**Background**

Technical colleges teach automation on a bench cell that assembles small pneumatic cylinders. The cell needs a six-axis bench robot with a pneumatic gripper and a colour sensor, small enough for a teaching bench. Students work close to it, and it is often switched off for long periods. The maker builds small robots, with its own machining and hand assembly. Tools must pay back within two years' output, and each fitter works alone with hand tools and a small press.

**Goals**

- 1,500 robots a year, at a works cost below €6,000 each without controller.
- Reach: 504 mm from the base axis to the wrist centre.
- Load at the tool face, gripper included: 2 kg at full speed, 3 kg at most, centred up to 60 mm beyond the face.
- Base turn of at least ±210°, and half a turn within 1 s with 2 kg.
- Repeatability within ±0.05 mm.
- Pick up cylinder bodies of Ø40 mm and pistons of Ø16 mm, up to 0.3 kg, and tell their colour before gripping.

**Constraints**

- Mass at most 22 kg, gripper included.
- The fixed base, with its connectors but without mating plugs, stays within 200 mm wide by 290 mm long.
- Bench plate: four M8 on a 135 mm square, and two Ø6 mm pins 144 mm apart, 50 mm ahead of the base axis.
- Tool face to ISO 9409-1-31.5-4-M5.
- A separate controller supplies 200 V three-phase servo power and 24 V. Air comes at 6 bar.
- Indoor use, IP30. Leads to the drives must be out of students' reach.
- The arm holds its pose when power fails. If control fails, the base's turn is stopped before the wiring suffers.
- Joint positions survive 18 months switched off, and routine service.

---

**What the load asks of each joint**

The worst pose is the arm stretched level with 3 kg, 130 mm beyond the wrist centre. The link masses are estimates.

- Shoulder: 9.81 × (5.1×0.115 + 2.2×0.25 + 2.1×0.37 + 0.9×0.53 + 3×0.635) = 42 N m.
- Elbow: 9.81 × (2.2×0.02 + 2.1×0.14 + 0.9×0.30 + 3×0.405) = 18 N m.
- Wrist pitch, and roll with the wrist bent square: 3×9.81×0.13 plus 0.3 for the wrist = 4.1 N m.
- Waist: the stretched arm holds about 16 J at 250°/s (estimate), so its inertia is 2×16/4.36² = 1.7 kg m². Half a turn in 1 s then needs about 27 N m.

**Reach and drives**

1. **Link lengths.** The upper arm is 230 mm. The forearm is 270 mm long and offset 50 mm, so that its roll drive passes the elbow. Reach is 230 + √(50² + 270²) = 504.6 mm.

2. **Strain wave reducers on all six joints.** A planetary gear with 3 arcminutes of play would let the wrist centre move 0.44 mm at full reach.

3. **Three motor sizes, all with spring brakes.** The elbow could use a smaller motor: 22/(128×0.7) = 0.25 N m against 0.48. Cost decides for one 150 W type on three joints.

| Joint | Motor | Total ratio | Needed, N m | Rated / peak, N m |
|---|---|---|---|---|
| J1 waist | 150 W | 144 | 27 | 34 / 74 |
| J2 shoulder | 150 W | 192 | 42 | 52 / 113 |
| J3 elbow | 150 W | 128 | 18 | 22 / 43 |
| J4 roll | 50 W | 80 | 4.1 | 5.4 / 18 |
| J5 pitch | 50 W | 80 | 4.1 | 5.4 / 18 |
| J6 tool | 30 W | 50 | load offset | 3.3 / 8.3 |

J6's rated torque carries 3 kg up to 112 mm off its axis.

4. **Bearings and joints.** The J1 unit's crossed rollers bear 187 N m of tilting, above J2's peak of 113. Those of J4 bear 74, above J3's peak of 43. J2, J3 and J5 sit in forks, with a ball bearing on a hollow trunnion opposite the reducer. Its outer ring slides, so the reducer alone locates the joint. Twelve M4 hold J2's output by friction: 12 × 4.5 kN × 0.15 × 23 mm = 186 N m, against 113.

**Where the motors go**

5. **J2 and J3 motors lie across the upper arm.** A 150 W motor is 103 mm long without its shaft, and the shoulder barrel is 67 mm wide. In line with the J2 reducer it would reach 156 mm from the arm's middle; the covers now end at 71. Belts under the covers join motors and reducers.

6. **The J1 motor stands beside its axis.** On the axis it would block the wiring. A 25:45 belt drives a hollow reducer, and everything fits the Ø174 mm base.

7. **The J5 motor lies in the forearm,** 94 mm behind the wrist axis, where it loads the elbow less. It is 58 mm long in a 60 mm wide casting.

**Stopping a base that turns more than once**

8. The base turns ±240°. A fixed pin and block would stop it within one turn in all. A pin in the turning hub therefore takes a loose ring along, whose dog meets a polyurethane buffer at ±243°. A leg of 98 mm² by 70 mm takes the 16 J in about 14 mm, with 2.4 kN. J2 meets pads, and J3 a sleeved hardened pin.

**Wiring out of reach**

9. The harness runs through the hollow reducers of J1 and J4 and the hollow trunnions of J2, J3 and J5. Acetal liners protect it at J1, J3 and J4.

10. Every joint up to J5 has a tie on each side. The trunk twists over 300, 175, 140 and 210 mm at J1 to J4, or 800, 690, 610 and 950°/m. Leads are ordered for 1,000°/m. At J4 the length hangs in a loop, which gives the leads slack. At J5 they lie in a flat coil.

11. Two air hoses and the sensor's fibres run outside, clipped to the forearm, with a loose loop to the gripper.

**Hand and memory**

12. Each finger has a Ø40 and a Ø16 seat, centred 5.5 mm off its face. The jaws stand 8 mm out when open, so each closes 2.5 mm to grip and has 2.5 mm left. Two jaws at 50 N with friction of 0.15 hold 15 N; the work weighs 2.9 N. A fibre in one finger reads the colour from above.

13. Three lithium cells, each behind a diode (not drawn), feed the encoders: 3 × 1.2 Ah / 0.2 mA = 18,000 h. One can be changed while the others hold the count.

**Making 1,500 a year**

- **Links, base and connector box:** A356 gravity die castings. Sand cores hollow out the base, shoulder, upper arm, elbow and forearm, which a high-pressure die would not allow. Milling from solid would cut most of each block away. The two seats of each upper arm axis are bored in line.
- **Covers:** PC-ABS mouldings, 2.5 mm thick, with at least 1.5° of draft on the outer walls. One forearm cover serves both sides.
- **Hub, trunnions, tool flange:** turned C45 steel.
- **Motor plates, keeper, bottom and side plates:** laser-cut steel, with no tool to pay for. J2, J3 and J5 share one plate.
- **Stop ring:** investment-cast 42CrMo4, 40 HRC. **Buffer:** moulded TPU. **J3 sleeve:** sawn TPU tube.
- **Liners:** turned acetal. **Gasket and slip disc:** die cut. **Battery board:** FR4. **Adapter and fingers:** machined aluminium.
- **Bought:** motors, reducers, belts, pulleys, bearings, seal, gripper, sensor, connectors and fasteners.

**Assembly and service**

1. Press the pins into the loose hub, so that their press force does not cross the reducer. Build the waist drive on the base top and lower it onto two dowels.
2. Bolt on the shoulder. Lower the upper arm over it, then fit reducer, trunnion and motor.
3. Fit the J3 stop, elbow and J3 drive. Pass the J4 motor in by the side window and its reducer from the front.
4. Add forearm, wrist, and the J5 and J6 drives. Motor plates slide in slots to tension the belts.
5. Draw in the harness lead by lead, and tie it at the marked lengths. Leads cross J4 as bare contacts, and get their plugs afterwards.
6. Set the origins of J1 to J5 with a 4 mm jig pin, close the covers and fit the hand.

For service the connector box draws back 70 mm on its leads and bares the cells.

**Check against the brief**

- Reach: met, 504.6 mm against 504.
- Load of 2 and 3 kg: rated torque holds 3 kg at rest, with estimated link masses; 2 kg at full speed is to be tested.
- Base turn: met, ±240° against ±210°.
- Half a turn: 180/250 + 4.36×1.7/74 = 0.82 s calculated; to be tested.
- Repeatability: to be tested.
- Work sizes: met, by the Ø40 and Ø16 seats. Grip: enough at rest; to be tested at full speed. Colour reading: to be tested.
- Mass: met, 19.5 kg estimated against 22.
- Base: met, 174 by 255 mm over the connectors, within 200 by 290.
- Bench and tool faces, supplies: met, with M8 holes on 135 mm, Ø6 holes 144 mm apart and 50 mm ahead, four M5 on Ø31.5, and 200 V, 24 V and 6 bar.
- IP30: to be tested with a probe.
- Drive leads out of reach: met for the robot's own leads, which run inside castings and covers. How the bench shields the controller's lead, and keeps students clear of the moving arm, must still be asked of the buyer.
- Holding pose: every motor has a brake, and J2's must hold 42/192 = 0.22 N m; to be tested.
- Base stop: the turn ends near 243 + 16 = 259°, or 259/0.3 = 863°/m, below 1,000. A motor that still drives isn't in this sum, and must be added before release; to be tested.
- Memory: met, about 25 months from fresh cells against 18.
- Fitting alone with hand tools and a small press: to be tried on the first build.
- Cost: not costed, nor is the tools' payback over 3,000 robots; both need quotes. Shared motors, plates and covers, and plates without tools, serve both.

**Weak spots still open**

- J4's leads run close to their twist limit. The first harness must be cycled.
- With the base within 60° of straight ahead and J3 below 75°, the controller must end J2 at −110°, or the arm meets the connector box. The buyer has yet to confirm this limit.
- J4, J5 and J6 have only software limits. J4's leads reach 1,000°/m at 210°, so it needs a stop or a longer loop.
- A full-speed crash into the J3 stop may yield its pin's seats slightly. It also tilts J4's bearing beyond its 74 N m. Sleeve, seats, that bearing and the origin need checking afterwards. A thicker sleeve, or stronger seats and a stronger J4 unit, must cure this.
- At full speed J2 brings about 9 J to its pads, 70 mm from the axis. To spare J1's bearing they must yield 2×9/187 × 70 = 6.7 mm, but they are 6 mm thick: thicker pads are needed.
- The gripper's loose loop must be kept clear by the taught path.

design.py (build123d, millimetres) builds the pieces and their assembly, and ends with product, the parts list, where each made piece names the folder of its shop programs. Its other words: bodies: what moves as one, the first standing still; joins: how the copies of a body hold; joints: a tree, each at 0 in the pose drawn; stops: copies that meet at the end of a range; couples: gears, screws, belts and cables; followers: pushed along until they touch; cables: drawn only; order: each copy with the way it comes from, and how far; show: about six seconds of the product at work; stands: false if it is held, hung or bolted down; mounted: what a wall, door or bench holds; pushed: stays until it is moved on; yearly: how many are made in a year; spec: the ratings, loads, sizes and flows of such a product; drives: what moves each axis; tools: tool points with their payload; tolerances: datums, sizes and fits that matter, by piece. Part 1 of 4:

FILE: design.py
"""Six-axis bench robot, 504 mm reach, with a pneumatic gripper and a fibre sensor."""

import math
from collections import defaultdict, namedtuple
from contextlib import contextmanager
from functools import cache

from build123d import *


# Each link has x forward, y to its left and z up while the upper arm stands upright and the forearm lies level.
SHOULDER_H, UPPER_L, ELBOW_OFFSET, FORE_L, WRIST_L = 295, 230, 50, 270, 70
POSE = {"J1": 6, "J2": 0, "J3": 134, "J4": 0, "J5": 46, "J6": 0}
TRAVEL = {"J1": (-240, 240), "J2": (-120, 120), "J3": (0, 160), "J4": (-200, 200), "J5": (-120, 120), "J6": (-360, 360)}
# The controller bars one corner: while J1 is within 60 degrees of straight ahead and J3 is under 75, J2 ends at -110, short of the connector box.

DRAFT = 1.5  # degrees, castings and mouldings
STOCK = 1.5  # on cast faces that are machined
WALL = 2.5  # moulded covers
PLAY = 0.04  # off every spigot
TIGHT, SNUG = 0.03, 0.015  # interference of pressed pins and liners, and of bearing rings
LEAD = 0.5  # lead-in chamfer
PITCH = {2.5: 0.45, 3: 0.5, 4: 0.7, 5: 0.8, 25: 1.5}
CLEAR = {2.5: 2.9, 3: 3.4, 4: 4.5, 5: 5.5, 8: 9}
HEAD_ROOM = {3: 6.5, 4: 8, 5: 9.5}
WASHERS = {3: (3.2, 7, 0.5), 4: (4.3, 9, 0.8), 5: (5.3, 10, 1)}  # ISO 7089
COVER_HOLE, COUNTERSINK = 3.6, 6.8  # for M3; the countersink takes ISO 10642
PLATE_T, PULL_HOLE = 3, 4  # laser-cut plates, and the hole that a spring balance tensions a belt by
DATUM_BORE = 15  # through a web; it carries the axis from the seat on one side to the seat on the other


def polar(r, angle, about=(0, 0)):
    return about[0] + r * math.cos(math.radians(angle)), about[1] + r * math.sin(math.radians(angle))


def ring(d, count, start=0, about=(0, 0)):
    """A bolt circle."""
    return [polar(d / 2, start + 360 * k / count, about) for k in range(count)]


def grid(u, v, about=(0, 0), turn=0):
    """Four places, u and v to each side of a centre."""
    return [polar(b * v, turn + 90, polar(a * u, turn, about)) for a, b in ((1, 1), (-1, 1), (-1, -1), (1, -1))]


def oblong(u0, u1, v0, v1, r):
    """The corner circles of a rounded rectangle."""
    return [(u1 - r, v0 + r, r), (u1 - r, v1 - r, r), (u0 + r, v1 - r, r), (u0 + r, v0 + r, r)]


# Strain wave units; lengths count from the output face toward the input, and the flange lies from seat to back.
#   J1: hollow unit 20 in its catalogue body (74 x 44.5, tilting moment 187 N m), drilled to order
#   J4: hollow unit 14 with its catalogue body (54 x 45), whole flange, bolt circles and bore (tilting moment 74 N m); three holes in its back are tapped to order
#   J2, J3, J6: cup sets 20, 17 and 11 (70 x 33.5, 60 x 32.5, 40 x 25.8), J5: flat set 14 (50 x 11), in cases to the robot maker's drawing
Reducer = namedtuple("Reducer", "size out out_pcd out_n out_m body flange pcd n m seat back length shaft bore belt_at")
GEAR1 = Reducer(20, 62, 46, 12, 4, 74, 95, 84, 12, 3, 11, 19, 44.5, 34, 21, 51.5)
GEAR2 = Reducer(20, 62, 46, 12, 4, 74, 95, 84, 8, 4, 36, 42, 42, 12, 0, 49.5)
GEAR3 = Reducer(17, 48, 26, 6, 5, 63, 79, 71, 8, 3, 35, 41, 41, 12, 0, 48.5)
GEAR4 = Reducer(14, 45, 34, 8, 3, 54, 74, 64, 8, 3, 12, 19, 45, 27, 14, 52)
GEAR5 = Reducer(14, 44, 35, 6, 3, 55, 69, 62, 6, 3, 14.5, 20, 20, 8, 0, 24.5)
GEAR6 = Reducer(11, 26, 13.5, 6, 3, 40, 56, 48, 4, 3, 1.5, 5.5, 30, 5, 0, 0)
GEAR_NOSE = 3.5  # the output stands proud of the case
GEAR4_TURN, GEAR6_FLATS, INPUT_END = 22.5, 42, 6
GEAR6_HOLES = [polar(GEAR6.pcd / 2, a) for a in (55, 125, 235, 305)]
DRIVE_PINS = {GEAR2: (5, 10, 28), GEAR3: (5, 10, 38), GEAR6: (2.5, 6, 16.6)}  # two diamond pins key these outputs: size, length, circle
PIN_SUNK = 0.6  # of a pin's length
PIN_LAND, PIN_WAIST, PIN_EDGE = 0.3, 0.8, 0.1  # of its size: width of the head's two lands, width between them, and chamfer
PIN_POSITION = 0.02  # of pin holes and their pilots; the reducers are ordered to it too


def two_fans(d, spread):
    return [polar(d / 2, side + a) for side in (90, 270) for a in (-spread, 0, spread)]


def case_holes(gear):
    return ring(gear.pcd, gear.n, GEAR4_TURN * (gear is GEAR4))


def output_holes(gear):
    """Those of J5 lie above and below the J6 motor."""
    return two_fans(gear.out_pcd, 25) if gear is GEAR5 else ring(gear.out_pcd, gear.out_n, GEAR4_TURN * (gear is GEAR4))


def input_holes(gear):
    return ring(gear.shaft - 6.5, 6)


def pin_holes(gear):
    return ring(DRIVE_PINS[gear][2], 2, 90)


Motor = namedtuple("Motor", "frame stator brake encoder shaft shaft_l pilot pcd m key_at")
BIG = Motor(40, 54, 24, 18, 8, 17, 30, 46, 3, 11.5)
SMALL = Motor(40, 28, 17, 13, 8, 14, 30, 46, 3, 9)
MINI = Motor(28, 36, 14, 10, 5, 13, 28, 34, 2.5, 0)
PILOT_H, FLAT, MINI_FLANGE_T = 2, 0.5, 3
CAM_HUB, CAM_SCREWS_Z = 12.5, 10.7
LEAD_X, TIE_POST_X, LEAD_BOSS_Y = -1.6, 4.3, -18.5  # where the J6 motor's leads leave it, about the J5 axis
SOCKET = (14, 19, 7)
# Parallel keys to DIN 6885: side, length, depth in the shaft
KEYS = {BIG: (2, 10, 1.2), SMALL: (2, 6, 1.2), GEAR2: (4, 8, 2.5), GEAR3: (4, 8, 2.5), GEAR5: (2, 6, 1.2)}
# Keyed, latching plugs by the section of their noses; the contacts of the two small ones snap in from behind, and come out with a release tool
PLUGS = {"Power plug": (7, 5), "Signal plug": (6, 4), "Power lead plug": (14, 10), "Signal lead plug": (12, 10)}
PLUG_NOSE, PLUG_GRIP, PLUG_PITCH = 6, 5, 9

# Toothed belts: pitch, width, teeth of the belt, the reducer's pulley and the motor's pulley, tooth depth
Belt = namedtuple("Belt", "pitch width teeth driven driver depth")
BELT1, BELT2, BELT3 = (Belt(3, 9, teeth, driven, 25, 1.2) for teeth, driven in ((64, 45), (90, 40), (100, 40)))
BELT4, BELT5 = (Belt(2, 6, teeth, driven, 35, 0.75) for teeth, driven in ((79, 56), (126, 28)))


def pitch_r(belt, teeth):
    return teeth * belt.pitch / (2 * math.pi)


def centres(belt):
    """The distance between the pulleys at which the belt is taut."""
    free = belt.pitch * (belt.teeth - (belt.driven + belt.driver) / 2)
    return (free + math.sqrt(free**2 - 8 * pitch_r(belt, belt.driven - belt.driver) ** 2)) / 4


# Support bearings: bore, outside, width
BEARING2, BEARING3, BEARING5 = (50, 65, 7), (25, 37, 7), (30, 42, 7)

# Saddles that the harness is tied to on each side of a joint: place, and the way that it runs
SADDLE, TIE_X = (22, 12, 3.6), 7
TIES = {"Cable tie": 8.4, "Short cable tie": 5.4, "Lead tie": 3.2}  # by the radius of their bundles
SADDLE_Y, SHORT_SADDLE_Y, LEAD_SADDLE_Y = (SADDLE[2] + r for r in TIES.values())
BASE_SADDLE, NECK_SADDLE, LEFT_SADDLE, RIGHT_SADDLE = (0, 76, 270), (0, -78, 90), (-22, 58, 110), (3, 180, 93)
ELBOW_SADDLE, FORE_SADDLE, LOOP_SADDLE = (-4, ELBOW_OFFSET, 0), (124, 14, 125), (229, 14, 0)
J2_SADDLE, J4_SADDLE = (28, 53, 75), (-32, 41, 270)  # for these motors' own leads, which leave the trunk inside a joint
# Every link has an earth screw on a machined face that is masked from paint: place, and the way that its lug points
BASE_EARTH, SHOULDER_EARTH, ARM_EARTH, ELBOW_EARTH, FORE_EARTH = (-31, 78, 270), (13, 0, 105), (8, 54, 0), (-26, 73, 0), (213, -14, 180)
LUG_T, LUG_REACH, LUG_H, LOCK_WASHER = 0.8, 7, 5.5, (4.1, 7.6, 0.9)

# The origins are set with a 4 mm jig pin through a reamed hole in both links of a joint, at these angles; covers hide those of J2, J4 and J5.
# J6 is set from the flange's dowel hole to the flats of its reducer's case
JIG_D, ORIGIN = 4, {"J1": -20, "J2": 0, "J3": 75, "J4": 0, "J5": 0}
JIG1_R, JIG2, JIG4, JIG5 = 62.5, polar(43.5, 25), (-20, 36.5), (25, 23)  # the wrist shields the inner mouth of that of J5

# Base
FOOT, FOOT_H, FOOT_SEAT, FOOT_PITCH = 160, 15, 12, 135
DATUM_EDGE = (56, 7, 0.8)
FOOT_DOWELS = [(50, 72), (50, -72)]
BODY_D, BAND_D, BAND_Z, BASE_H, BASE_BORE = 152, 174, 122, 149, 138
BAND_HOLE = (-60, 139)  # angle and height of an M4 hole for the cell's fittings
REAR_X, REAR_HALF, REAR_TOP = -90, 55, 145
REAR_WINDOW, REAR_PASSAGE, PANEL_X = oblong(-39, 39, 20, 128, 10), oblong(-39, 39, 20, 62, 10), -74
FLOOR_BORE, FLOOR_SEAT_D, FLOOR_SEAT_H, FLOOR_T = 114, 134, 6, 1.5
FLOOR_SCREWS = ring(123, 4, 45)
TOP_PCD = 157
TOP_SCREWS = ring(TOP_PCD, 8, 22.5)
# Two dowels tie the base top, and the J1 origin with it, to the foot; they are not opposite, so it goes on one way only
TOP_DOWELS, TOP_DOWEL, TOP_DOWEL_SUNK = [polar(TOP_PCD / 2, a) for a in (85, -85)], (5, 16), 11
TOP_SLOT = ring(1, 2, 90, TOP_DOWELS[1])  # the second stands in a slot that points at the first; its width holds within 0.02
TOP_T, RING_D, RING_TOP, RING_CHAMFER, RIM_BLEND = 9, 136, 184, (8, 5), 5
TOP_SINK, TOP_SPIGOT, TOP_RELIEF, TOP_ROOM, FLANGE_ROOM, LEDGE_Z = 5, 4, 2, 110.4, 96, 168
UNDER_Z = BASE_H - TOP_SPIGOT
TOP_PLAY = 0.16  # off the spigot of the base top
SEAL = (100, 114, 6)
HUB_Z, HUB_T, HUB_SPIGOT, HUB_SPIGOT_H, HUB_SINK = 172, 13, 30, 3, 4.5
HUB_SCREWS = two_fans(88, 22)
HUB_DOWEL = [(38, 0)]
OUT1 = HUB_Z + PILOT_H
GEAR1_Z = OUT1 - GEAR1.back
# J1 turns more than once round. A hardened pin in the hub takes a loose ring along by its dog, which runs in a groove of the base top.
# At 243 degrees the dog meets a leg of the buffer, and that leg bears on the land between the groove's ends.
# A leg (polyurethane of 60 Shore D, 98 mm2 by 70 long) takes the 16 J of the stretched arm at full speed in 14 mm or 16 degrees, with 2.4 kN
STOP_RING, STOP_RING_Z, RING_TURN = (97, 109, 5.5), 171.5, 77
DOG_R, DOG_Z, DOG_HALF, DOG_SEAT, DOG_SEAT_AT = 39, 166.5, 12, 9, 14.7  # its half width and the places of the pin's two seats are angles
GROOVE_R, GROOVE_W, GROOVE_Z, GROOVE_END, STOP_BUFFER = 50, 10, 157, 161, (95.8, 109.8)
HUB_STOP_R, HUB_STEP, STOP_DOWEL = 42, (96, 5.5), (8, 18)
HUB_STOP = [(-HUB_STOP_R, 0)]
LINER1, LINER3, LINER4 = (20, 18, 77, 29), (20, 18, 28, 33), (13, 11.2, 69, 19)  # outside, bore, length, collar
COLLAR_T, LINER4_GRIP, LINER_EDGE, LINER_MOUTH = 1.5, 8, 0.3, 0.4
POSTS = [polar(54, a) for a in (285, 315, 45, 75)]  # a driver reaches them through the floor
POST_L, SHORT_POST_L = 30, 12
JUNCTION, JUNCTION_Z, JUNCTION_GRIP = (60, 20, 24), 112, 18  # the harness block, in the rear window
JUNCTION_SCREWS = [(-15, -4), (15, -4)]

# Connector box
GASKET_T, GASKET_SQUEEZE, BOX_END, BOX_WALL = 1.2, 0.2, -148, 4
BOX_X = REAR_X - GASKET_T + GASKET_SQUEEZE
BOX_RIM = oblong(-54, 54, 4, 142, 8)
BOX_SIDE = [(-70, -10, 8), (-70, 158, 8), (BOX_END + 8, 110, 8), (BOX_END + 8, -10, 8)]
BOX_SCREWS, BOX_GRIP = grid(46, 45, (0, 58)), 30
RECEPTACLES, INLETS, EARTH = [(-19, 40), (19, 40)], [(-6, 19), (6, 19)], [(28, 17), (-28, 17)]
SIDE_Y = 54 * math.cos(math.radians(DRAFT)) - (BOX_X + STOCK) * math.sin(math.radians(DRAFT))  # the left wall, seen square to its draft
SIDE_PLATE = [(-95, 77, 3), (-95, 130, 3), (-113, 130, 3), (-140, 111, 3), (-140, 77, 3)]
SIDE_SCREWS, SIDE_HATCH = [(-98, 79), (-98, 127), (-137, 79)], (14, (-123, 86), (-112, 86))
INLET_X, BOX_PAD_X, BOARD_X = BOX_END + 8, BOX_END + 9, BOX_END + 11
BOARD, BOARD_Z = (76, 50, 1.6), 84
BOARD_HOLES, BOARD_HOLE_D = grid(33, 20), 3.2
BOARD_SCREWS = [(u, BOARD_Z + v) for u, v in BOARD_HOLES]
CELL, HOLDER, CELL_AXIS, RIBBON, RIBBON_Z = (14.5, 25), (17, 32, 13), 9, (8, 0.25, 16), 1.4
CELLS, BOARD_PLUG = [(18 * k, 8) for k in (-1, 0, 1)], (0, -20)

# Shoulder, about the J2 axis
BARREL_R, BARREL_HALF, SKIRT_D, SKIRT_T, SKIRT_SINK = 51, 33.5, 110, 8, 4
SKIRT_Z = HUB_Z + HUB_T - SHOULDER_H
NECK = [(34, -102.5, 8), (36, -68.5, 6), (18, -44.5, 6), (-17.5, -36.5, 8), (-35.5, -86, 8), (-35.5, -102.5, 8)]
NECK_LEFT, NECK_RIGHT, NECK_SEAT_Y, NECK_HOLE, NECK_BLEND = 28, -31, -7, (-30, -82), 2
NECK_COVER = [(23, -93, 6), (18, -60, 6), (-18, -60, 6), (-23, -93, 6)]
NECK_SCREWS = [(18, -93.5), (10, -59.5), (-10, -59.5), (-18, -93.5)]
NECK_WINDOW = oblong(-16, 16, -93, -63, 12)
# The J2 pads lie square to the motor box, 70 from the axis, and meet it within a degree past each end: face, slant, level of the seat, middle
BUFFER_SEATS = [("+X", -37, -8, -70), ("-X", 20, -10.5, -68)]
BUFFER, BUFFER_FOOT, BUFFER_PITCH, TOOLING_HOLE_Z = (28, 14, 6), (46, 14, 2), 37, -88
ORIGIN_LUG, NECK_RIB = oblong(36, 67.5, -108, -95, 2), [(-30, -102, 2), (-37, -86, 4), (-50, -102, 2)]
SHOULDER_WEB = 7  # under the J2 output screws

# Upper arm; an outline is a chain of circles (x, z, radius), hollow where the radius is negative
FORK, CHEEK, ARM_HALF, LEAN = 35, 47, 71, 12
J3_AT = (0, UPPER_L)
ARM_LEFT = [(0, 0, 53), (41, 162, -20), (*J3_AT, 45), (-32, 160, 40)]
ARM_RIGHT = [(0, 0, 53), (44, 158, -20), (*J3_AT, 24), (-37, 160, -12), (-53, 132, 12)]
MOTOR_BOX = [(21, 67, 6), (1, 159, 6), (-44, 146, 6), (-57, 131, 6), (-49, 98, 6), (-18, 60, 6)]
ARM_POCKETS = [[(-33, 190, 4), (-46, 202, 4), (-51, 190, 4)], [(-33, 164, 4), (-33, 176, 4), (-56, 176, 4), (-60, 160, 4)]]
TO_MOTOR2, TO_MOTOR3 = 93.3, 262  # from each reducer toward its motor
MOTOR2, MOTOR3 = polar(centres(BELT2), TO_MOTOR2), polar(centres(BELT3), TO_MOTOR3, J3_AT)
OUT2, OUT3 = GEAR2.seat - CHEEK, CHEEK - GEAR3.seat
GEAR3_HOLES = ring(GEAR3.pcd, GEAR3.n, TO_MOTOR3 - 180, J3_AT)  # the first takes the cover's top screw
PLATE_SLOTS, SLOT_TRAVEL = (27, 12), 3
LEFT_SCREWS = [(9, -46.5), (21, 113), (-55, 101)]
RIGHT_SCREWS = [(-13, 178), (14, 122), (32, 66), (-44, 81)]
ARM_SEAT = CHEEK + 20  # under the covers' screw heads
# The J3 stop is a hardened pin through both cheeks; it slides through the right one and is pressed into the left.
# The elbow meets its sleeve (polyurethane of 60 Shore D: bore, outside, length) half a degree past each end, and halts before any cover touches
STOP_PIN, STOP_PIN_SIZE, STOP_SLEEVE = [(16.5, 177)], (10, 90), (9.8, 16, 65)
KEEPER_SCREWS = [(-12, UPPER_L - 28), (12, UPPER_L - 28)]
# Trunnions: flange, its thickness, pilot, its oversize and length, neck, its length, bore, bolt circle, screw
Trunnion = namedtuple("Trunnion", "flange flange_t pilot fit pilot_l neck neck_l bore pcd m bearing")
FLOAT = 0.3  # the reducer alone locates a joint; the support bearing's outer ring slides in its seat
STUB2 = Trunnion(82, 3, 66, -PLAY, 12, 54, 1.5, 42, 74, 4, BEARING2)
STUB2_TURN = 87  # its top screw stands between the trunk and the J2 motor's leads
STUB3 = Trunnion(42, 2, 38, TIGHT, 10, 28, 3.5, LINER3[0], 0, 0, BEARING3)  # the tongue has no room for screws: it is pressed in, behind a keeper
STUB5 = Trunnion(61, 3, 43, -PLAY, 7, 33, 1, 22, 52, 3, BEARING5)
# The harness bends into J3 over the bell mouth of a liner (radius, outside, height); the keeper traps its collar in a recess (diameter, depth)
BELL, COLLAR_RECESS, LINER3_COLLAR_T = (5, 29, 4.1), (33.4, 2), 1.9
SLIP_DISC = (STUB5.bore + 0.2, 62, 0.5)  # covers the wrist trunnion and its countersunk screws, under the J5 coil

# Elbow, about the J3 axis
ELBOW_LEFT, ELBOW_RIGHT, ELBOW_FRONT, ELBOW_REAR, BULGE_Y = 34, -31.5, 74, -49, -55
ELBOW = [(0, 0, 42), (49, 0, -6), (70, 12, 6), (70, 88, 6), (-45, 88, 6), (-45, 22, 6), (-42, 6, 6)]
ELBOW_ROOM = [(0, 0, 36), (41, 6, -5), (44, 18, 6), (44, 83, 6), (-37, 83, 6), (-37, 20, 6)]
ELBOW_WINDOW, ELBOW_HATCH = oblong(-42, 50, 28, 88.5, 3), oblong(-21, 27, 35, 79, 6)
ELBOW_WEB, LUG, ELBOW_EARTH_Y = 7, (-51, -2, 6), 21
# The J4 unit's flange is wider than the elbow. A boss covers it on the left: radius, height above the wall, start
BOSS = (32, 7, 53)
# On the right it looks through a gap into the side cover's nose, and a pad carries its seat on round
FLANGE_WELL, FLANGE_GAP, SEAT_PAD, SEAT_PAD_Y = GEAR4.flange + 0.6, 47, 34, -35
ELBOW_POSTS = [(ELBOW_SADDLE, SHORT_SADDLE_Y), (J4_SADDLE, LEAD_SADDLE_Y), (ELBOW_EARTH, ELBOW_EARTH_Y)]
ELBOW_SCREW, ELBOW_SCREW_Y = (-42.5, 31), 32.5
JIG3 = polar(math.hypot(*LUG[:2]), math.degrees(math.atan2(LUG[1], LUG[0])) + 90 - ORIGIN["J3"], J3_AT)
BULGE, BULGE_R, BULGE_NOSE, BULGE_SLOPE = [(80, 29), (80, 93), (-56, 93), (-72, 69), (-72, 29)], 6, 73, 23
APRON = [(-29, 10, 3), (0, 0, -26), (29, 10, 3), (70.5, 10, 3), (70.5, 89.5, 3), (-45, 89.5, 3), (-45, 10, 3)]
APRON_SCREWS, BULGE_SCREW = [(-41, 13), (37, 13), (69, 13)], [(67, 87)]
TAIL_RIM = oblong(ELBOW_RIGHT, ELBOW_LEFT, 17, 93.5, 5)
TAIL_SIDE = [(-30, 2, 6), (-30, 122, 6), (-66, 67, 6), (-66, 35, 6)]
TAIL_SCREWS, TAIL_SEAT = [(1, 87), (1, 23.5)], ELBOW_REAR - 3
OUT4, TO_MOTOR4 = 77, 160
J4_AT, SEAT4_X = (0, ELBOW_OFFSET), OUT4 - GEAR4.back
MOTOR4, MOTOR4_X = polar(centres(BELT4), TO_MOTOR4, J4_AT), OUT4 - GEAR4.length - SHORT_POST_L - PLATE_T
# The J4 motor's bracket stands on three posts on the reducer's back, and slides along the belt
BRACKET_POSTS = [polar(23, -a) for a in (250, 28, 70)]
BRACKET_SCREWS = [(y, ELBOW_OFFSET - z) for y, z in BRACKET_POSTS]

# Forearm, about the J4 axis
ROOT_X, FORE_HALF, FORE_FORK, FORK_X, ROOT_COVER, FORE_COVER = 75, 30, 23, 208, 35, 48.5  # the cover clears the J5 motor's pulley by 2
J5_AT = (FORE_L, 0)
FOREARM = [(76, -41, 3), (*J5_AT, 41), (76, 41, 3)]
FORE_RIM = [(81, -37.5, 5.5), (*J5_AT, 40), (81, 37.5, 5.5)]
FORE_SWELL = [(95, -26, 16), (*J5_AT, 39), (95, 26, 16)]
RAMP = (108, 138)
PORT_X, PORT_W, PORT_L, ROOT_SLOT_L = 94, 16, 34, 37
PORTS = [(PORT_X, 11 * k - 16.5) for k in range(4)]
ROOT_SCREWS, NOSE_SCREWS = [(86, 37), (86, -37)], [(234, 29), (234, -29)]
ROOT_SEAT, NOSE_SEAT = FORE_HALF + 2, FORE_HALF + 11
MOTOR5, OUT5 = (FORE_L - centres(BELT5), 0), FORE_HALF - GEAR5.seat
ACCESS_D, PORT_WALL, FORE_WALL = 40, 8, 7
COUPLER, COUPLER_AT, COUPLER_EAR = (18, 19, 10), (198, 14), (7, -14)  # joins the J6 motor's leads to the harness
COUPLER_SCREW = (COUPLER_AT[0] + COUPLER_EAR[0], COUPLER_AT[1] + COUPLER_EAR[1])
AMP, AMP_AT, AMP_Z = (30, 30, 15), (128, 0), 44.5
AMP_SCREWS, GLANDS = ring(28, 2, 45, AMP_AT), (-4, 3)
AMP_SOCKET_X, AMP_PLUG_H, AMP_PLUG_REACH = 6, 10, 14
# Nylon clips under the covers' upper screws: bore, outside, reach from the screw, height of the axis, depth of the foot
Clip = namedtuple("Clip", "bore outside reach axis foot")
HOSE_CLIP, LEAD_CLIP = Clip(9.4, 12.6, 11.5, 6.3, FORE_COVER - NOSE_SEAT), Clip(3.6, 6, 6.5, 3, ROOT_COVER - ROOT_SEAT)
CLIP_T, CLIP_W = 2, 7

# Wrist, about the J5 axis
WRIST_HALF, NOSE_X, OUT6 = 22, 54, 59.5
WRIST = [(0, 0, 36), (50, -25, 6), (50, 25, 6)]
WRIST_ROOM, WRIST_FLOOR, WRIST_DATUM = 41, 9, 24
GEAR6_SEAT, MOTOR6_ROOM, ENCODER6_ROOM, LEAD_GROOVE = 24.7, 50.5, (25, 60.3), (12, 16)  # depths, and the groove that the motor's leads pass
# Tool flange to ISO 9409-1-31.5-4-M5
FLANGE_D, FLANGE_T, FLANGE_PCD, FLANGE_RECESS, FLANGE_RECESS_H, FLANGE_EDGE = 40, 11.5, 31.5, 20, 6, 0.3
FLANGE_FLOOR, TOOL_THREAD, TOOL_PIN_HOLE = FLANGE_RECESS_H + 2, 8, 7  # depths; the heads of the flange's own screws lie below the recess
TOOL_SCREWS, TOOL_DOWEL = ring(FLANGE_PCD, 4), [polar(FLANGE_PCD / 2, 45)]

# Hand: z runs out of the flange, x toward the fingers' noses
ADAPTER_H, ADAPTER_SPIGOT, ADAPTER_WEB, ADAPTER_SINK, ADAPTER_SCREWS = 22, 5.5, 9.5, 9, TOOL_SCREWS[::2]
GRIPPER, GRIPPER_PILOT, GRIPPER_SCREWS = (22, 38, 42), 12, ring(29, 2, 90)
GUIDE_H, JAW_W, JAW_T, JAW_END, JAW_OPEN, STROKE = 12, 10, 6, 104, 8, 5
FINGER_Z, FINGER_H, FINGER_T, FINGER_HEEL, FINGER_NOSE = 82, 26, 17, -52, 44
NOSE_START, NOSE_H, NOSE_T = 12, 8, 6
FINGER_SCREWS, FINGER_SINK, NOSE_HOLE = [(0, 6), (0, 17)], 4, [(23, 15)]
WORK_D, WORK_AT, WORK_DEPTH = 40, (-31, -5.5), 8  # seat for the cylinder body that the cell handles
PISTON_D, PISTON_AT = 16, (34, -5.5)
SEAT_LEAD = 1.5
PROBE_AT, PROBE_SUNK = [(-46, -12.5)], 0.3  # the fibre reads the colour of the work from above, before it is gripped


# Modelling tools

WAYS = {"+X": (1, 0, 0), "-X": (-1, 0, 0), "+Y": (0, 1, 0), "-Y": (0, -1, 0), "+Z": (0, 0, 1), "-Z": (0, 0, -1)}
UP = (Align.CENTER, Align.CENTER, Align.MIN)
CENTRE = [(0, 0)]
Cut = namedtuple("Cut", "kind face level d depth places more")
CUTS = []  # the hole table: every face, seat, hole and slot as it is drawn


def point(face, level, u=0, v=0):
    """u and v are the two other coordinates, in the order x, y, z."""
    return Vector({"X": (level, u, v), "Y": (u, level, v), "Z": (u, v, level)}[face[-1]])


def spot(face, level, u=0, v=0, toward=0):
    """A place on a face, with its z out of the work."""
    return Plane(point(face, level, u, v), x_dir=point(face, 0, *polar(1, toward)), z_dir=WAYS[face]).location


def spots(frame, face, level, places):
    return [frame * spot(face, level, *p) for p in places]


def outline(circles, grow=0):
    """The face that a taut band round the circles encloses."""
    circles = [(u, v, r + grow) for u, v, r in circles]
    if len(circles) == 1:
        return Face(Wire.make_circle(circles[0][2], Plane(origin=circles[0][:2])))
    pairs = list(zip(circles, circles[1:] + circles[:1]))
    normals = [math.degrees(math.atan2(b[1] - a[1], b[0] - a[0]) - math.acos((a[2] - b[2]) / math.dist(a[:2], b[:2]))) for a, b in pairs]
    edges = []
    for k, (a, b) in enumerate(pairs):
        wrap = (normals[k] - normals[k - 1]) % 360 - 360 * (a[2] < 0)
        edges.append(Edge.make_three_point_arc(*[polar(a[2], normals[k] - wrap * f, a) for f in (1, 0.5, 0)]))
        edges.append(Edge.make_line(polar(a[2], normals[k], a), polar(b[2], normals[k], b)))
    return Face(Wire(edges))


def slab(circles, axis, start, end, grow=0, edge=0, draft=DRAFT, heel=0):
    """An outline drawn along an axis; it narrows by the draft toward its end. edge rounds the end, heel the start."""
    with BuildPart(mode=Mode.PRIVATE) as part:
        extrude(outline(circles, grow), abs(end - start), taper=draft)
        if edge:
            fillet(part.faces().sort_by(Axis.Z)[-1].edges(), edge)
        if heel:
            fillet(part.faces().sort_by(Axis.Z)[0].edges(), heel)
    plane, sense = {"X": (Plane.YZ, 1), "Y": (Plane.XZ, -1), "Z": (Plane.XY, 1)}[axis]
    solid = part.solid() if sense * (end - start) > 0 else part.solid().mirror(Plane.XY)
    return plane.offset(sense * start) * solid


def turned(profile):
    """A solid about z from (radius, z) corners; a third number rounds that corner."""
    with BuildPart(mode=Mode.PRIVATE) as part:
        with BuildSketch(Plane.XZ) as section:
            with BuildLine():
                Polyline(*[p[:2] for p in profile], close=True)
            make_face()
            for r, z, *blend in profile:
                if blend:
                    fillet(section.vertices().sort_by_distance((r, z, 0))[0], blend[0])
        revolve(axis=Axis.Z)
    return part.solid()


def rod(d, axis, start, end, at=(0, 0)):
    return spot("+" + axis, min(start, end), *at) * Solid.make_cylinder(d / 2, abs(end - start))


def sink(cut, profile):
    CUTS.append(cut)
    tool = turned([(0, 0), *profile])
    add([spot(cut.face, cut.level, *p) * tool for p in cut.places], mode=Mode.SUBTRACT)


def drill_point(d, depth):
    return [(d / 2, -depth), (0, -depth - d / 2 * math.tan(math.radians(20)))]


def facing(face, level, area=(-400, 400, -400, 400)):
    return Cut("face", face, level, 0, 0, [], slab(oblong(*area, 1), face[1], level, level + 20 * int(face[0] + "1"), draft=0))


def faced(*where):
    """Takes off the stock beyond a level."""
    CUTS.append(facing(*where))
    add(CUTS[-1].more, mode=Mode.SUBTRACT)


def drilled(face, level, d, depth, places):
    sink(Cut("drill", face, level, d, depth, places, None), [(d / 2, 0), *drill_point(d, depth)])


def counterbored(face, level, d, depth, places):
    sink(Cut("counterbore", face, level, d, depth, places, None), [(d / 2, 0), (d / 2, -depth), (0, -depth)])


def countersink_cone():
    return [(COUNTERSINK / 2, 0), (CLEAR[3] / 2, (CLEAR[3] - COUNTERSINK) / 2)]


def countersunk(face, level, places):
    sink(Cut("countersink", face, level, COUNTERSINK, COUNTERSINK / 2, places, None), [(COUNTERSINK / 2, 0), (0, -COUNTERSINK / 2)])


def tapped(face, level, m, depth, places):
    core, drill_depth = m - PITCH[m], depth + 2 * PITCH[m]
    sink(Cut("tap", face, level, m, depth, places, drill_depth), [(m / 2, 0), (m / 2, -depth), (core / 2, -depth), *drill_point(core, drill_depth)])


def reamed(face, level, d, depth, places):
    sink(Cut("ream", face, level, d, depth, places, depth + 1), [(d / 2, 0), (d / 2, -depth), (d / 2 - 0.1, -depth), *drill_point(d - 0.2, depth + 1)])


def bored(face, level, d, depth, at=(0, 0), seat=False, lead=LEAD):
    """A round recess; a seat is held to H7 and has a lead-in."""
    mouth = [(d / 2 + lead, 0), (d / 2, -lead)] if seat else [(d / 2, 0)]
    sink(Cut("bore", face, level, d, depth, [at], seat * lead), [*mouth, (d / 2, -depth), (0, -depth)])


def slotted(face, level, width, depth, start, end):
    CUTS.append(Cut("slot", face, level, width, depth, [start, end], None))
    add(slab([(*start, width / 2), (*end, width / 2)], face[1], level, level - depth * int(face[0] + "1"), draft=0), mode=Mode.SUBTRACT)


def wedge(half, toward=0):
    return Face(Wire.make_polygon([(0, 0), *[polar(200, toward + a) for a in (-half, 0, half)]]))


def grooved(level, width, depth, r, end):
    """An arc about z from -end to end degrees, milled from above."""
    CUTS.append(Cut("groove", "+Z", level, width, depth, CENTRE, (r, end)))
    with BuildSketch(Plane.XY.offset(level), mode=Mode.PRIVATE) as track:
        SlotArc(Edge.make_three_point_arc(*[polar(r, a) for a in (-end, 0, end)]), width)
    extrude(track.sketch, depth, dir=WAYS["-Z"], mode=Mode.SUBTRACT)


@contextmanager
def tilted(*angles):
    """Cuts on a slanted face."""
    first = len(CUTS)
    with Locations(Rot(*angles)):
        yield
    CUTS[first:] = [Cut("tilted", "", 0, 0, 0, angles, CUTS[first:])]


def pinned(solids):
    """Recesses and windows that the cavity side of a mould forms."""
    CUTS.append(Cut("pin", "", 0, 0, 0, [], solids))
    add(solids, mode=Mode.SUBTRACT)


def screw_bosses(form, face, foot, seat, places):
    """Moulded bosses from a cover's crown down to the casting, with a pocket for an M3 head."""
    high = abs(seat - foot)
    boss = turned([(0, 0), (4.6 - high * 0.04, 0), (4.6, high), (5.2, high + 25), (0, high + 25)])
    add([(spot(face, foot, *p) * boss) & form(WALL / 2) for p in places])
    add([spot(face, foot, *p) * Solid.make_cone(COVER_HOLE / 2 + high * 0.012, COVER_HOLE / 2, high) for p in places], mode=Mode.SUBTRACT)
    pinned([spot(face, seat, *p) * Solid.make_cone(3, 3.5, 25) for p in places])


# Base


def base_form():
    with BuildPart() as base:
        for side in (1, -1):
            add(slab(oblong(-FOOT / 2 - 2, FOOT / 2 + 2, -3.5, FOOT_H, 3), "Y", 0, side * FOOT / 2))
        add(slab(oblong(-FOOT / 2 - 3, FOOT / 2 + 3, -FOOT / 2 - 1, FOOT / 2 + 1, 16), "Z", -5, FOOT_H + 1, draft=0), mode=Mode.INTERSECT)
        add(turned([(0, 5), (BODY_D / 2 + 3, 5), (BODY_D / 2 + 3, FOOT_H - 2.5), (BODY_D / 2, FOOT_H + 2, 4), (BODY_D / 2, BAND_Z - 1, 3), (BAND_D / 2, BAND_Z, 2), (BAND_D / 2, BASE_H + STOCK), (0, BASE_H + 9)]))
        for side in (1, -1):
            add(slab(oblong(REAR_X - 3, -30, -2.8, REAR_TOP, 5), "Y", 0, side * REAR_HALF, edge=3))
    return base.part


def base_core():
    with BuildPart() as core:
        bore = BASE_BORE / 2 - STOCK
        add(turned([(0, -20), (FLOOR_BORE / 2, -20), (FLOOR_BORE / 2, FOOT_H, 2), (bore, FOOT_H, 3.5), (bore, BASE_H + 25), (0, BASE_H + 25)]))
        add(slab(REAR_WINDOW, "X", PANEL_X, REAR_X - 20, draft=0))
        add(slab(REAR_PASSAGE, "X", -30, PANEL_X, draft=0))
        add(slab([(*BASE_EARTH[:2], 5)], "X", PANEL_X, PANEL_X - 2.5), mode=Mode.SUBTRACT)
    return core.part


def make_base():
    with BuildPart() as base:
        add(base_form())
        add(base_core(), mode=Mode.SUBTRACT)
        faced("-Z", 0)
        faced("+Z", BASE_H)
        faced("-X", REAR_X)
        bored("-Z", 0, FLOOR_SEAT_D, FLOOR_SEAT_H)
        tapped("-Z", FLOOR_SEAT_H, 4, 11, FLOOR_SCREWS)
        drilled("-Z", 0, CLEAR[8], FOOT_H, grid(FOOT_PITCH / 2, FOOT_PITCH / 2))
        reamed("-Z", 0, 6, FOOT_H + 1, FOOT_DOWELS)
        counterbored("+Z", FOOT_H, 16, FOOT_H - FOOT_SEAT, grid(FOOT_PITCH / 2, FOOT_PITCH / 2))
        bored("+Z", BASE_H, BASE_BORE, TOP_SPIGOT + 1, seat=True)
        tapped("+Z", BASE_H, 5, 13, TOP_SCREWS)
        reamed("+Z", BASE_H, TOP_DOWEL[0] - TIGHT, TOP_DOWEL_SUNK, TOP_DOWELS)
        tapped("-X", REAR_X, 4, 11, BOX_SCREWS)
        counterbored("-X", PANEL_X - 2.5, 12, 1.5, [BASE_EARTH[:2]])
        tapped("-X", PANEL_X - 1, 4, 9.5, [BASE_EARTH[:2], BASE_SADDLE[:2]])
        tapped("-X", PANEL_X, 3, 10, [(y, JUNCTION_Z - z) for y, z in JUNCTION_SCREWS])
        with tilted(0, 0, BAND_HOLE[0]):
            tapped("+X", BAND_D / 2, 4, 8, [(0, BAND_HOLE[1])])
        long, high, deep = DATUM_EDGE
        slotted("+Y", FOOT / 2, high, deep, (-long / 2, high / 2 - 1), (long / 2, high / 2 - 1))
    return base.part


def base_top_form():
    wide, high = RING_CHAMFER
    top, low = BASE_H + TOP_T, BASE_H - STOCK
    inside = [(TOP_ROOM / 2 - 1, RING_TOP + STOCK), (TOP_ROOM / 2 - 1.5, LEDGE_Z + STOCK, 2), (FLANGE_ROOM / 2 - 1, LEDGE_Z + STOCK), (FLANGE_ROOM / 2 - 1.5, GEAR1_Z + STOCK, 2),
              (GEAR1.body / 2 - 1.5, GEAR1_Z + STOCK), (GEAR1.body / 2 - 2, low), (GEAR1.body / 2 - 1.5, low - TOP_SPIGOT)]
    spigot = [(BASE_BORE / 2 + 1, low - TOP_SPIGOT), (BASE_BORE / 2 + 2, low, 1.5)]
    outside = [(BAND_D / 2 + STOCK, low), (BAND_D / 2 + 1, top, RIM_BLEND), (RING_D / 2 + 0.5, top, 2), (RING_D / 2, RING_TOP - high, 3), (RING_D / 2 - wide * (1 + STOCK / high), RING_TOP + STOCK)]
    return turned(inside + spigot + outside)

def make_base_top():
    with BuildPart() as top:
        add(base_top_form())
        bore, spigot, rim, seal = GEAR1.body / 2, (BASE_BORE - TOP_PLAY) / 2, BAND_D / 2, SEAL[1] / 2
        under = [(bore + LEAD, GEAR1_Z), (bore, GEAR1_Z - LEAD), (bore, UNDER_Z + TOP_RELIEF), (bore + TOP_RELIEF, UNDER_Z), (spigot - LEAD, UNDER_Z), (spigot, UNDER_Z + LEAD), (spigot, BASE_H)]
        edge = [(rim - LEAD, BASE_H), (rim, BASE_H + LEAD), (rim, RING_TOP), (seal + LEAD, RING_TOP), (seal, RING_TOP - LEAD)]
        room = [(seal, RING_TOP - SEAL[2]), (TOP_ROOM / 2, RING_TOP - SEAL[2]), (TOP_ROOM / 2, LEDGE_Z), (FLANGE_ROOM / 2, LEDGE_Z), (FLANGE_ROOM / 2, GEAR1_Z)]
        add(turned(under + edge + room), mode=Mode.INTERSECT)
        tapped("+Z", GEAR1_Z, GEAR1.m, GEAR1_Z - UNDER_Z + 1, case_holes(GEAR1))
        grooved(LEDGE_Z, GROOVE_W, LEDGE_Z - GROOVE_Z, GROOVE_R, GROOVE_END)
        counterbored("+Z", RING_TOP, 7, 4, [polar(JIG1_R, ORIGIN["J1"])])
        reamed("+Z", RING_TOP - 4, JIG_D, 8, [polar(JIG1_R, ORIGIN["J1"])])
        tapped("-Z", UNDER_Z, 4, 9, POSTS)
        counterbored("+Z", BASE_H + TOP_T, HEAD_ROOM[5], TOP_SINK, TOP_SCREWS)
        drilled("-Z", BASE_H, CLEAR[5], TOP_T, TOP_SCREWS)
        dowel_room = TOP_DOWEL[1] - TOP_DOWEL_SUNK + 0.5
        reamed("-Z", BASE_H, TOP_DOWEL[0], dowel_room, TOP_DOWELS[:1])
        slotted("-Z", BASE_H, TOP_DOWEL[0] + PLAY, dowel_room, *TOP_SLOT)
    return top.part


def make_waist_hub():
    with BuildPart() as hub:
        with Locations((0, 0, HUB_STEP[1])):
            Cylinder(SEAL[0] / 2, HUB_T - HUB_STEP[1], align=UP)
        chamfer(hub.edges().filter_by(GeomType.CIRCLE), LEAD)
        Cylinder(HUB_STEP[0] / 2, HUB_STEP[1], align=UP)
        chamfer(hub.faces().sort_by(Axis.Z)[0].edges(), LEAD)
        Cylinder((HUB_SPIGOT - PLAY) / 2, HUB_T + HUB_SPIGOT_H, align=UP)
        chamfer(hub.faces().sort_by(Axis.Z)[-1].edges(), LEAD)
        Hole(LINER1[0] / 2)
        Cylinder(GEAR1.out / 2, PILOT_H, align=UP, mode=Mode.SUBTRACT)
        chamfer(hub.faces().sort_by(Axis.Z)[0].inner_wires()[0].edges(), LEAD)
        drilled("+Z", HUB_T, CLEAR[4], HUB_T, ring(GEAR1.out_pcd, GEAR1.out_n))
        counterbored("+Z", HUB_T, HEAD_ROOM[4], HUB_SINK, ring(GEAR1.out_pcd, GEAR1.out_n))
        tapped("+Z", HUB_T, 5, 9.5, HUB_SCREWS)
        reamed("+Z", HUB_T, 5 - TIGHT, 6, HUB_DOWEL)
        reamed("+Z", HUB_T, STOP_DOWEL[0] - TIGHT, HUB_T + 0.5, HUB_STOP)
    return hub.part


def make_stop_ring():
    """A hoop round the hub's step. Its dog hangs into the groove and reaches in over the reducer's screws, with a seat for the hub's pin on each side."""
    bore, outside, high = STOP_RING
    with BuildPart() as stop:
        add(turned([(bore / 2, GROOVE_Z), (outside / 2, GROOVE_Z), (outside / 2, STOP_RING_Z + high), (bore / 2, STOP_RING_Z + high),
                    (bore / 2, STOP_RING_Z, 0.8), (DOG_R, STOP_RING_Z), (DOG_R, DOG_Z), (bore / 2, DOG_Z, 2)]))
        extrude(wedge(DOG_HALF), STOP_RING_Z + high, mode=Mode.INTERSECT)
        pierce(DOG_Z, STOP_RING_Z, DOG_SEAT, [polar(HUB_STOP_R, side * DOG_SEAT_AT) for side in (1, -1)])
        add(Pos(0, 0, STOP_RING_Z) * washer(bore, outside, high))
    return stop.part


def make_stop_buffer():
    """Two legs that lie in the groove, and a bridge that sits on the land between them."""
    bore, outside = STOP_BUFFER
    with BuildPart() as buffer:
        with BuildSketch(Plane.XY.offset(STOP_RING_Z)):
            Circle(outside / 2)
            Circle(bore / 2, mode=Mode.SUBTRACT)
            add(wedge(RING_TURN + DOG_HALF), mode=Mode.SUBTRACT)
        extrude(amount=GROOVE_Z - STOP_RING_Z, taper=1)
        with BuildSketch(Plane.XY.offset(GROOVE_Z)):
            add(wedge(180 - GROOVE_END, 180))
        land = extrude(amount=LEDGE_Z - GROOVE_Z, mode=Mode.PRIVATE)
        heel = Solid.make_cone(GROOVE_W / 2 - 0.2, GROOVE_W / 2, LEDGE_Z - GROOVE_Z)
        add(land - [Pos(*polar(GROOVE_R, side * GROOVE_END), GROOVE_Z) * heel for side in (1, -1)], mode=Mode.SUBTRACT)
    return buffer.part


def liner(size, collar_z):
    """A sleeve that keeps the harness off a spinning bore; it is 0.06 tight in its seat, and the next link traps its collar."""
    outside, bore, length, collar = size
    with BuildPart() as tube:
        Cylinder(outside / 2 + TIGHT, length, align=UP)
        chamfer(tube.edges().filter_by(GeomType.CIRCLE), LINER_EDGE)
        with Locations((0, 0, collar_z)):
            Cylinder(collar / 2, COLLAR_T, align=UP)
        Hole(bore / 2)
        chamfer(tube.edges().filter_by(GeomType.CIRCLE).group_by(SortBy.RADIUS)[0], LINER_MOUTH)
    return tube.part


def make_waist_liner():
    return liner(LINER1, 0)


def make_forearm_liner():
    return liner(LINER4, LINER4_GRIP - COLLAR_T)


def make_bottom_plate():
    with BuildPart() as plate:
        with BuildSketch():
            Circle(FLOOR_SEAT_D / 2 - 0.5)
            with Locations(*FLOOR_SCREWS):
                Circle(CLEAR[4] / 2, mode=Mode.SUBTRACT)
        extrude(amount=FLOOR_T)
    return plate.part


def motor_plate(circles, motor_at, slots, slot_turn, pull_holes, m=4):
    """The motor's pilot and screws, and slots that let the belt be tensioned."""
    with BuildPart() as plate:
        with BuildSketch():
            add(outline(circles))
            with Locations(motor_at):
                Circle(BIG.pilot / 2 + 0.1, mode=Mode.SUBTRACT)
            with Locations(*ring(BIG.pcd, 2, 45, motor_at)):
                Circle(CLEAR[3] / 2, mode=Mode.SUBTRACT)
            with Locations(*slots):
                SlotCenterToCenter(SLOT_TRAVEL, CLEAR[m], rotation=slot_turn, mode=Mode.SUBTRACT)
            with Locations(*pull_holes):
                Circle(PULL_HOLE / 2, mode=Mode.SUBTRACT)
        extrude(amount=PLATE_T)
    return plate.part


def make_waist_motor_plate():
    x = centres(BELT1)
    circles = [(*POSTS[0], 7), (*POSTS[1], 7), (x + 16, -16, 5), (x + 16, 16, 5), (*POSTS[2], 7), (*POSTS[3], 7), (0, 0, -23.5)]
    return motor_plate(circles, (x, 0), POSTS, 0, [polar(50, a) for a in (60, 300)])


def make_motor_plate():
    ears, corners = [(*p, 5.5) for p in grid(PLATE_SLOTS[0], PLATE_SLOTS[1] + SLOT_TRAVEL / 2)], [(*p, 5) for p in grid(17, 16.5)]
    return motor_plate(sorted(ears + corners, key=lambda c: math.atan2(c[1], c[0])), (0, 0), grid(*PLATE_SLOTS), 90, ring(2 * PLATE_SLOTS[0], 2))


def box_form(inset=0):
    with BuildPart() as box:
        add(slab(BOX_RIM, "X", BOX_X + STOCK + inset, BOX_END - 5, grow=-inset))
        add(slab(BOX_SIDE, "Y", -REAR_HALF - 5, REAR_HALF + 5, grow=-inset, draft=0), mode=Mode.INTERSECT)
    return box.part


def box_casting():
    with BuildPart() as box:
        add(box_form())
        extrude(box.faces().sort_by(Axis.X)[0], STOCK, taper=10)
        add(box_form(BOX_WALL), mode=Mode.SUBTRACT)
        for y, z in BOX_SCREWS:
            boss = oblong(*sorted((0.85 * y, 1.4 * y)), z - (7 if z > 50 else 18), z + 7, 6)
            add(slab(boss, "X", BOX_END, BOX_X + STOCK) & box_form(1))
        add(slab(oblong(-44, 44, 7, 57, 3), "X", BOX_END + 1, BOX_PAD_X))
        add(slab([(*EARTH[1], 5)], "X", BOX_PAD_X, BOX_PAD_X + 2.5))
        add([slab([(*p, 4)], "X", BOX_END + 1, BOARD_X) for p in BOARD_SCREWS])
    return box.part


def make_connector_box():
    with BuildPart() as box:
        add(box_casting())
        faced("+X", BOX_X)
        counterbored("+X", BOX_PAD_X, 10, BOX_PAD_X - INLET_X, INLETS)  # the couplings seal here
        counterbored("+X", BOX_PAD_X + 2.5, 12, 1.5, EARTH[1:])  # bare metal under the earth lug
        drilled("+X", BOX_X, CLEAR[4], BOX_GRIP + 1, BOX_SCREWS)
        faced("-X", BOX_END)
        counterbored("-X", BOX_END, HEAD_ROOM[4], BOX_X - BOX_GRIP - BOX_END, BOX_SCREWS)
        tapped("-X", BOX_END, 25, 13, RECEPTACLES)  # M25 x 1.5
        tapped("-X", BOX_END, 5, 10, INLETS)
        tapped("-X", BOX_END, 4, 12, EARTH)
        tapped("-X", BOX_END, 3, 12.5, BOARD_SCREWS)
        with tilted(0, 0, DRAFT):
            slotted("+Y", SIDE_Y + 0.5, SIDE_HATCH[0], BOX_WALL + 1.5, *SIDE_HATCH[1:])  # a look at the cells
            tapped("+Y", SIDE_Y + 0.5, 3, BOX_WALL + 2, SIDE_SCREWS)
    return box.part


def make_box_side_plate():
    with BuildPart() as plate:
        with BuildSketch():
            add(outline(SIDE_PLATE))
            with Locations(*SIDE_SCREWS):
                Circle(CLEAR[3] / 2, mode=Mode.SUBTRACT)
        extrude(amount=FLOOR_T)
    return plate.part


def make_box_gasket():
    with BuildPart() as gasket:
        with BuildSketch():
            add(outline(BOX_RIM))
            add(outline(REAR_WINDOW), mode=Mode.SUBTRACT)
            with Locations(*BOX_SCREWS):
                Circle(CLEAR[4] / 2, mode=Mode.SUBTRACT)
        extrude(amount=GASKET_T)
    return gasket.part


def make_battery_board():
    with BuildPart() as board:
        with BuildSketch():
            Rectangle(*BOARD[:2])
            with Locations(*BOARD_HOLES):
                Circle(BOARD_HOLE_D / 2, mode=Mode.SUBTRACT)
        extrude(amount=BOARD[2])
    return board.part


# Shoulder


def shoulder_form():
    with BuildPart() as shoulder:
        add([slab(NECK, "Y", 0, end, edge=4) for end in (NECK_LEFT, NECK_RIGHT)])
        add(turned([(0, SKIRT_Z - 4), (SKIRT_D / 2, SKIRT_Z - 1), (SKIRT_D / 2, SKIRT_Z + SKIRT_T - 1, 2), (0, SKIRT_Z + SKIRT_T + 3)]))
        fillet(shoulder.edges(Select.NEW).filter_by_position(Axis.Z, SKIRT_Z + SKIRT_T - 1, SKIRT_Z + SKIRT_T + 1).filter_by(GeomType.LINE, reverse=True), NECK_BLEND)
        for side in (1, -1):
            add(slab([(0, 0, BARREL_R)], "Y", 0, side * BARREL_HALF, edge=3))
            add([slab(rib, "Y", 0, side * 7, edge=1.5) for rib in (ORIGIN_LUG, NECK_RIB)])
        add(slab([(0, 0, GEAR2.body / 2 - 1)], "Y", -BARREL_HALF, OUT2 - 4, edge=2, draft=3), mode=Mode.SUBTRACT)
    return shoulder.part


def shoulder_core():
    with BuildPart() as core:
        floor = OUT2 + SHOULDER_WEB + 1
        add(slab([(0, 0, BARREL_R - 7)], "Y", floor, 24, edge=4, heel=4, draft=0))
        add(slab([(27, -92, 8), (28, -72, 7), (14, -53, 8), (-15, -53, 8), (-28, -92, 8)], "Y", NECK_RIGHT + 7, NECK_LEFT - 6, edge=3, heel=3, draft=0))
        add(slab(oblong(-22.5, 22.5, floor + 1.5, 20.5, 5), "Z", -60, -25, draft=0))
        add(rod(BEARING2[1] - 7, "Y", 0, BARREL_HALF + 15))
        add(rod(HUB_SPIGOT - 4, "Z", SKIRT_Z - 20, -90))
        add(slab(NECK_WINDOW, "Y", 0, NECK_LEFT + 15, draft=0))
        add(slab([(*NECK_SADDLE[:2], 6)], "Y", NECK_RIGHT, NECK_SEAT_Y + 1), mode=Mode.SUBTRACT)
        add(slab([(0, TOOLING_HOLE_Z, 7)], "X", 50, 29, edge=2), mode=Mode.SUBTRACT)
    return core.part


def make_shoulder():
    with BuildPart() as shoulder:
        add(shoulder_form())
        add(shoulder_core(), mode=Mode.SUBTRACT)
        faced("-Z", SKIRT_Z)
        bored("-Z", SKIRT_Z, HUB_SPIGOT, HUB_SPIGOT_H + COLLAR_T + 0.3, seat=True)
        drilled("-Z", SKIRT_Z, CLEAR[5], SKIRT_T + 1, HUB_SCREWS)
        reamed("-Z", SKIRT_Z, 5, 5, HUB_DOWEL)
        reamed("-Z", SKIRT_Z, JIG_D, 16, [(JIG1_R, 0)])
        counterbored("+Z", SKIRT_Z + SKIRT_T + 1, 12, SKIRT_SINK + 1, HUB_SCREWS)
        bored("-Y", -BARREL_HALF, GEAR2.body + 2, BARREL_HALF + OUT2 - 2.5)
        bored("-Y", OUT2 - 2.5, GEAR2.out, 2.5, seat=True)
        bored("-Y", OUT2, DATUM_BORE, SHOULDER_WEB + 2, seat=True)
        drilled("-Y", OUT2, CLEAR[4], SHOULDER_WEB + 2, output_holes(GEAR2))
        reamed("-Y", OUT2, DRIVE_PINS[GEAR2][0], SHOULDER_WEB + 2, pin_holes(GEAR2))
        tapped("-Y", NECK_RIGHT, 4, 4, [NECK_HOLE])
        bored("+Y", BARREL_HALF, BEARING2[1], BEARING2[2] + FLOAT, seat=True)
        bored("+Y", OUT2 + SHOULDER_WEB + 2, GEAR2.out_pcd + 9, 2)
        tapped("+Y", OUT2 + SHOULDER_WEB, 4, SHOULDER_WEB + 2, [SHOULDER_EARTH[:2]])
        reamed("+Y", BARREL_HALF, JIG_D, 6, [JIG2])
        tapped("+Y", NECK_LEFT, 3, 7.5, NECK_SCREWS)
        counterbored("+Y", NECK_SEAT_Y + 1, 12, 1, [NECK_SADDLE[:2]])
        tapped("+Y", NECK_SEAT_Y, 4, 8.5, [NECK_SADDLE[:2]])
        for face, slant, level, z in BUFFER_SEATS:
            with tilted(0, slant, 0):
                slotted(face, level + 4 * WAYS[face][0], BUFFER_FOOT[1] + 1, 4, (NECK_RIGHT, z), (NECK_LEFT, z))
                tapped(face, level, 3, 8, ring(BUFFER_PITCH, 2, 0, (0, z)))
        drilled("+X", 42, 6, 8, [(0, TOOLING_HOLE_Z)])
    return shoulder.part


@cache
def shoulder_cover_form(inset=0):
    return slab(NECK_COVER, "Y", NECK_LEFT - inset, BARREL_HALF - inset, grow=-inset, edge=2 - inset / 2)


def make_shoulder_cover():
    with BuildPart() as cover:
        add(shoulder_cover_form())
        add(shoulder_cover_form(WALL), mode=Mode.SUBTRACT)
        screw_bosses(shoulder_cover_form, "+Y", NECK_LEFT, NECK_LEFT + 2, NECK_SCREWS)
    return cover.part


# Upper arm


def arm_pockets():
    return [slab(pocket, "Y", FORK, FORK + 6, edge=2, draft=3) for pocket in ARM_POCKETS]


def arm_form():
    with BuildPart() as arm:
        for side, cheek in ((1, ARM_LEFT), (-1, ARM_RIGHT)):
            add(slab(cheek, "Y", side * FORK, side * (CHEEK + STOCK), grow=0.3))
        add(slab(MOTOR_BOX, "Y", -FORK, FORK, draft=0))
        add(arm_pockets(), mode=Mode.SUBTRACT)
        for side, at, d in ((-1, (0, 0), GEAR2.body), (-1, J3_AT, STUB3.pilot), (1, (0, 0), STUB2.pilot), (1, J3_AT, GEAR3.body)):
            add(slab([(*at, d / 2 - STOCK)], "Y", side * (CHEEK + STOCK), side * FORK), mode=Mode.SUBTRACT)
    return arm.part


def arm_core():
    """The motor bay: each motor enters by a square window, and its tail shares the other cheek's window with the harness."""
    with BuildPart() as core:
        add(slab(MOTOR_BOX, "Y", -FORK, FORK, grow=-4.5, draft=0))
        for side, motor, tail, cable in ((-1, MOTOR2, MOTOR3, (-44, 127, 12)), (1, MOTOR3, MOTOR2, (-35, 96, 11))):
            add(slab([(*p, 4) for p in grid(17, 17 + SLOT_TRAVEL / 2, motor, LEAN)], "Y", 0, side * (CHEEK + 15), draft=0))
            add([slab([(*tail, 19), end], "Y", 0, side * (CHEEK + 15), draft=0) for end in (cable, (*motor, 20))])
    return core.part


def make_upper_arm():
    with BuildPart() as arm:
        add(arm_form())
        add(arm_core(), mode=Mode.SUBTRACT)
        through = CHEEK - FORK + 1
        faced("-Y", -CHEEK)
        bored("-Y", -CHEEK, GEAR2.body, through, seat=True)
        bored("-Y", -CHEEK, STUB3.flange + 0.5, STUB3.flange_t, J3_AT)
        bored("-Y", STUB3.flange_t - CHEEK, STUB3.pilot, STUB3.pilot_l + 1, J3_AT, seat=True)
        tapped("-Y", -CHEEK, 4, 8.5, ring(GEAR2.pcd, GEAR2.n, TO_MOTOR2) + grid(*PLATE_SLOTS, MOTOR2, LEAN) + KEEPER_SCREWS + [RIGHT_SADDLE[:2]])
        tapped("-Y", -CHEEK, 3, 7.5, RIGHT_SCREWS)
        reamed("-Y", -CHEEK, STOP_PIN_SIZE[0] - TIGHT, 2 * CHEEK + 1, STOP_PIN)
        reamed("-Y", -CHEEK, STOP_PIN_SIZE[0] + PLAY / 2, through, STOP_PIN)
        reamed("-Y", FORK, JIG_D, 8, [JIG3])  # blind, so that the belt's room stays shut; the jig pin comes through the elbow's lug
        faced("+Y", CHEEK)
        bored("+Y", CHEEK, STUB2.pilot, through, seat=True)
        bored("+Y", CHEEK, GEAR3.body, through, J3_AT, seat=True)
        tapped("+Y", CHEEK, 4, 8.5, ring(STUB2.pcd, 4, STUB2_TURN) + grid(*PLATE_SLOTS, MOTOR3, LEAN) + [LEFT_SADDLE[:2], J2_SADDLE[:2], ARM_EARTH[:2]])
        tapped("+Y", CHEEK, 3, 7.5, LEFT_SCREWS + GEAR3_HOLES)
        reamed("+Y", CHEEK, JIG_D, through, [JIG2])
    return arm.part


def make_stop_sleeve():
    """A length of extruded tube, which grips the J3 stop pin."""
    bore, outside, length = STOP_SLEEVE
    with BuildPart() as sleeve:
        with BuildSketch():
            Circle(outside / 2)
            Circle(bore / 2, mode=Mode.SUBTRACT)
        extrude(amount=length)
    return sleeve.part


@cache
def left_arm_cover_form(inset=0):
    return slab(ARM_LEFT, "Y", CHEEK - inset, ARM_HALF - inset, grow=-inset, edge=6 - inset)


@cache
def right_arm_cover_form(inset=0):
    return slab(ARM_RIGHT, "Y", inset - CHEEK, inset - ARM_HALF, grow=-inset, edge=6 - inset)


def make_left_arm_cover():
    with BuildPart() as cover:
        add(left_arm_cover_form())
        add(left_arm_cover_form(WALL), mode=Mode.SUBTRACT)
        screw_bosses(left_arm_cover_form, "+Y", CHEEK, ARM_SEAT, LEFT_SCREWS)
        screw_bosses(left_arm_cover_form, "+Y", OUT3 + GEAR3.length, ARM_SEAT, GEAR3_HOLES[:1])
    return cover.part


def make_right_arm_cover():
    with BuildPart() as cover:
        add(right_arm_cover_form())
        add(right_arm_cover_form(WALL), mode=Mode.SUBTRACT)
        screw_bosses(right_arm_cover_form, "-Y", -CHEEK, -ARM_SEAT, RIGHT_SCREWS)
    return cover.part


def trunnion_steps(stub):
    """The outside from the journal's end to the flange's back, as (radius, z); the flange bears on z = 0."""
    journal, neck, pilot, flange = (stub.bearing[0] + SNUG) / 2, stub.neck / 2, (stub.pilot + stub.fit) / 2, stub.flange / 2
    shoulder = stub.pilot_l + stub.neck_l
    end = shoulder + stub.bearing[2]
    return [(journal - LEAD, end), (journal, end - LEAD), (journal, shoulder), (neck, shoulder), (neck, stub.pilot_l), (pilot - LEAD, stub.pilot_l),
            (pilot, stub.pilot_l - LEAD), (pilot, 0), (flange, 0), (flange, -stub.flange_t)]


def trunnion_mouth(stub):
    """The inside from the flange's back to the bore, as (radius, z)."""
    bore, back = stub.bore / 2, -stub.flange_t
    if stub is STUB3:
        recess, floor = COLLAR_RECESS[0] / 2, back + COLLAR_RECESS[1]
        return [(recess, back), (recess, floor), (bore + LEAD, floor), (bore, floor + LEAD)]
    return [(bore + 1, back), (bore, back + 1)]


def trunnion(stub):
    steps, bore = trunnion_steps(stub), stub.bore / 2
    end = steps[0][1]
    with BuildPart() as part:
        add(turned(steps + trunnion_mouth(stub) + [(bore, end - 1), (bore + 1, end)]))
        if stub.pcd:
            drilled("-Z", -stub.flange_t, CLEAR[stub.m], stub.flange_t + 0.5, ring(stub.pcd, 4))
        if stub is STUB5:
            countersunk("-Z", -stub.flange_t, ring(stub.pcd, 4))
    return part.part


def make_shoulder_trunnion():
    return trunnion(STUB2)


def make_elbow_trunnion():
    return trunnion(STUB3)


def make_wrist_trunnion():
    return trunnion(STUB5)


def make_slip_disc():
    bore, outside, thick = SLIP_DISC
    with BuildPart() as disc:
        with BuildSketch():
            Circle(outside / 2)
            Circle(bore / 2, mode=Mode.SUBTRACT)
        extrude(amount=thick)
    return disc.part
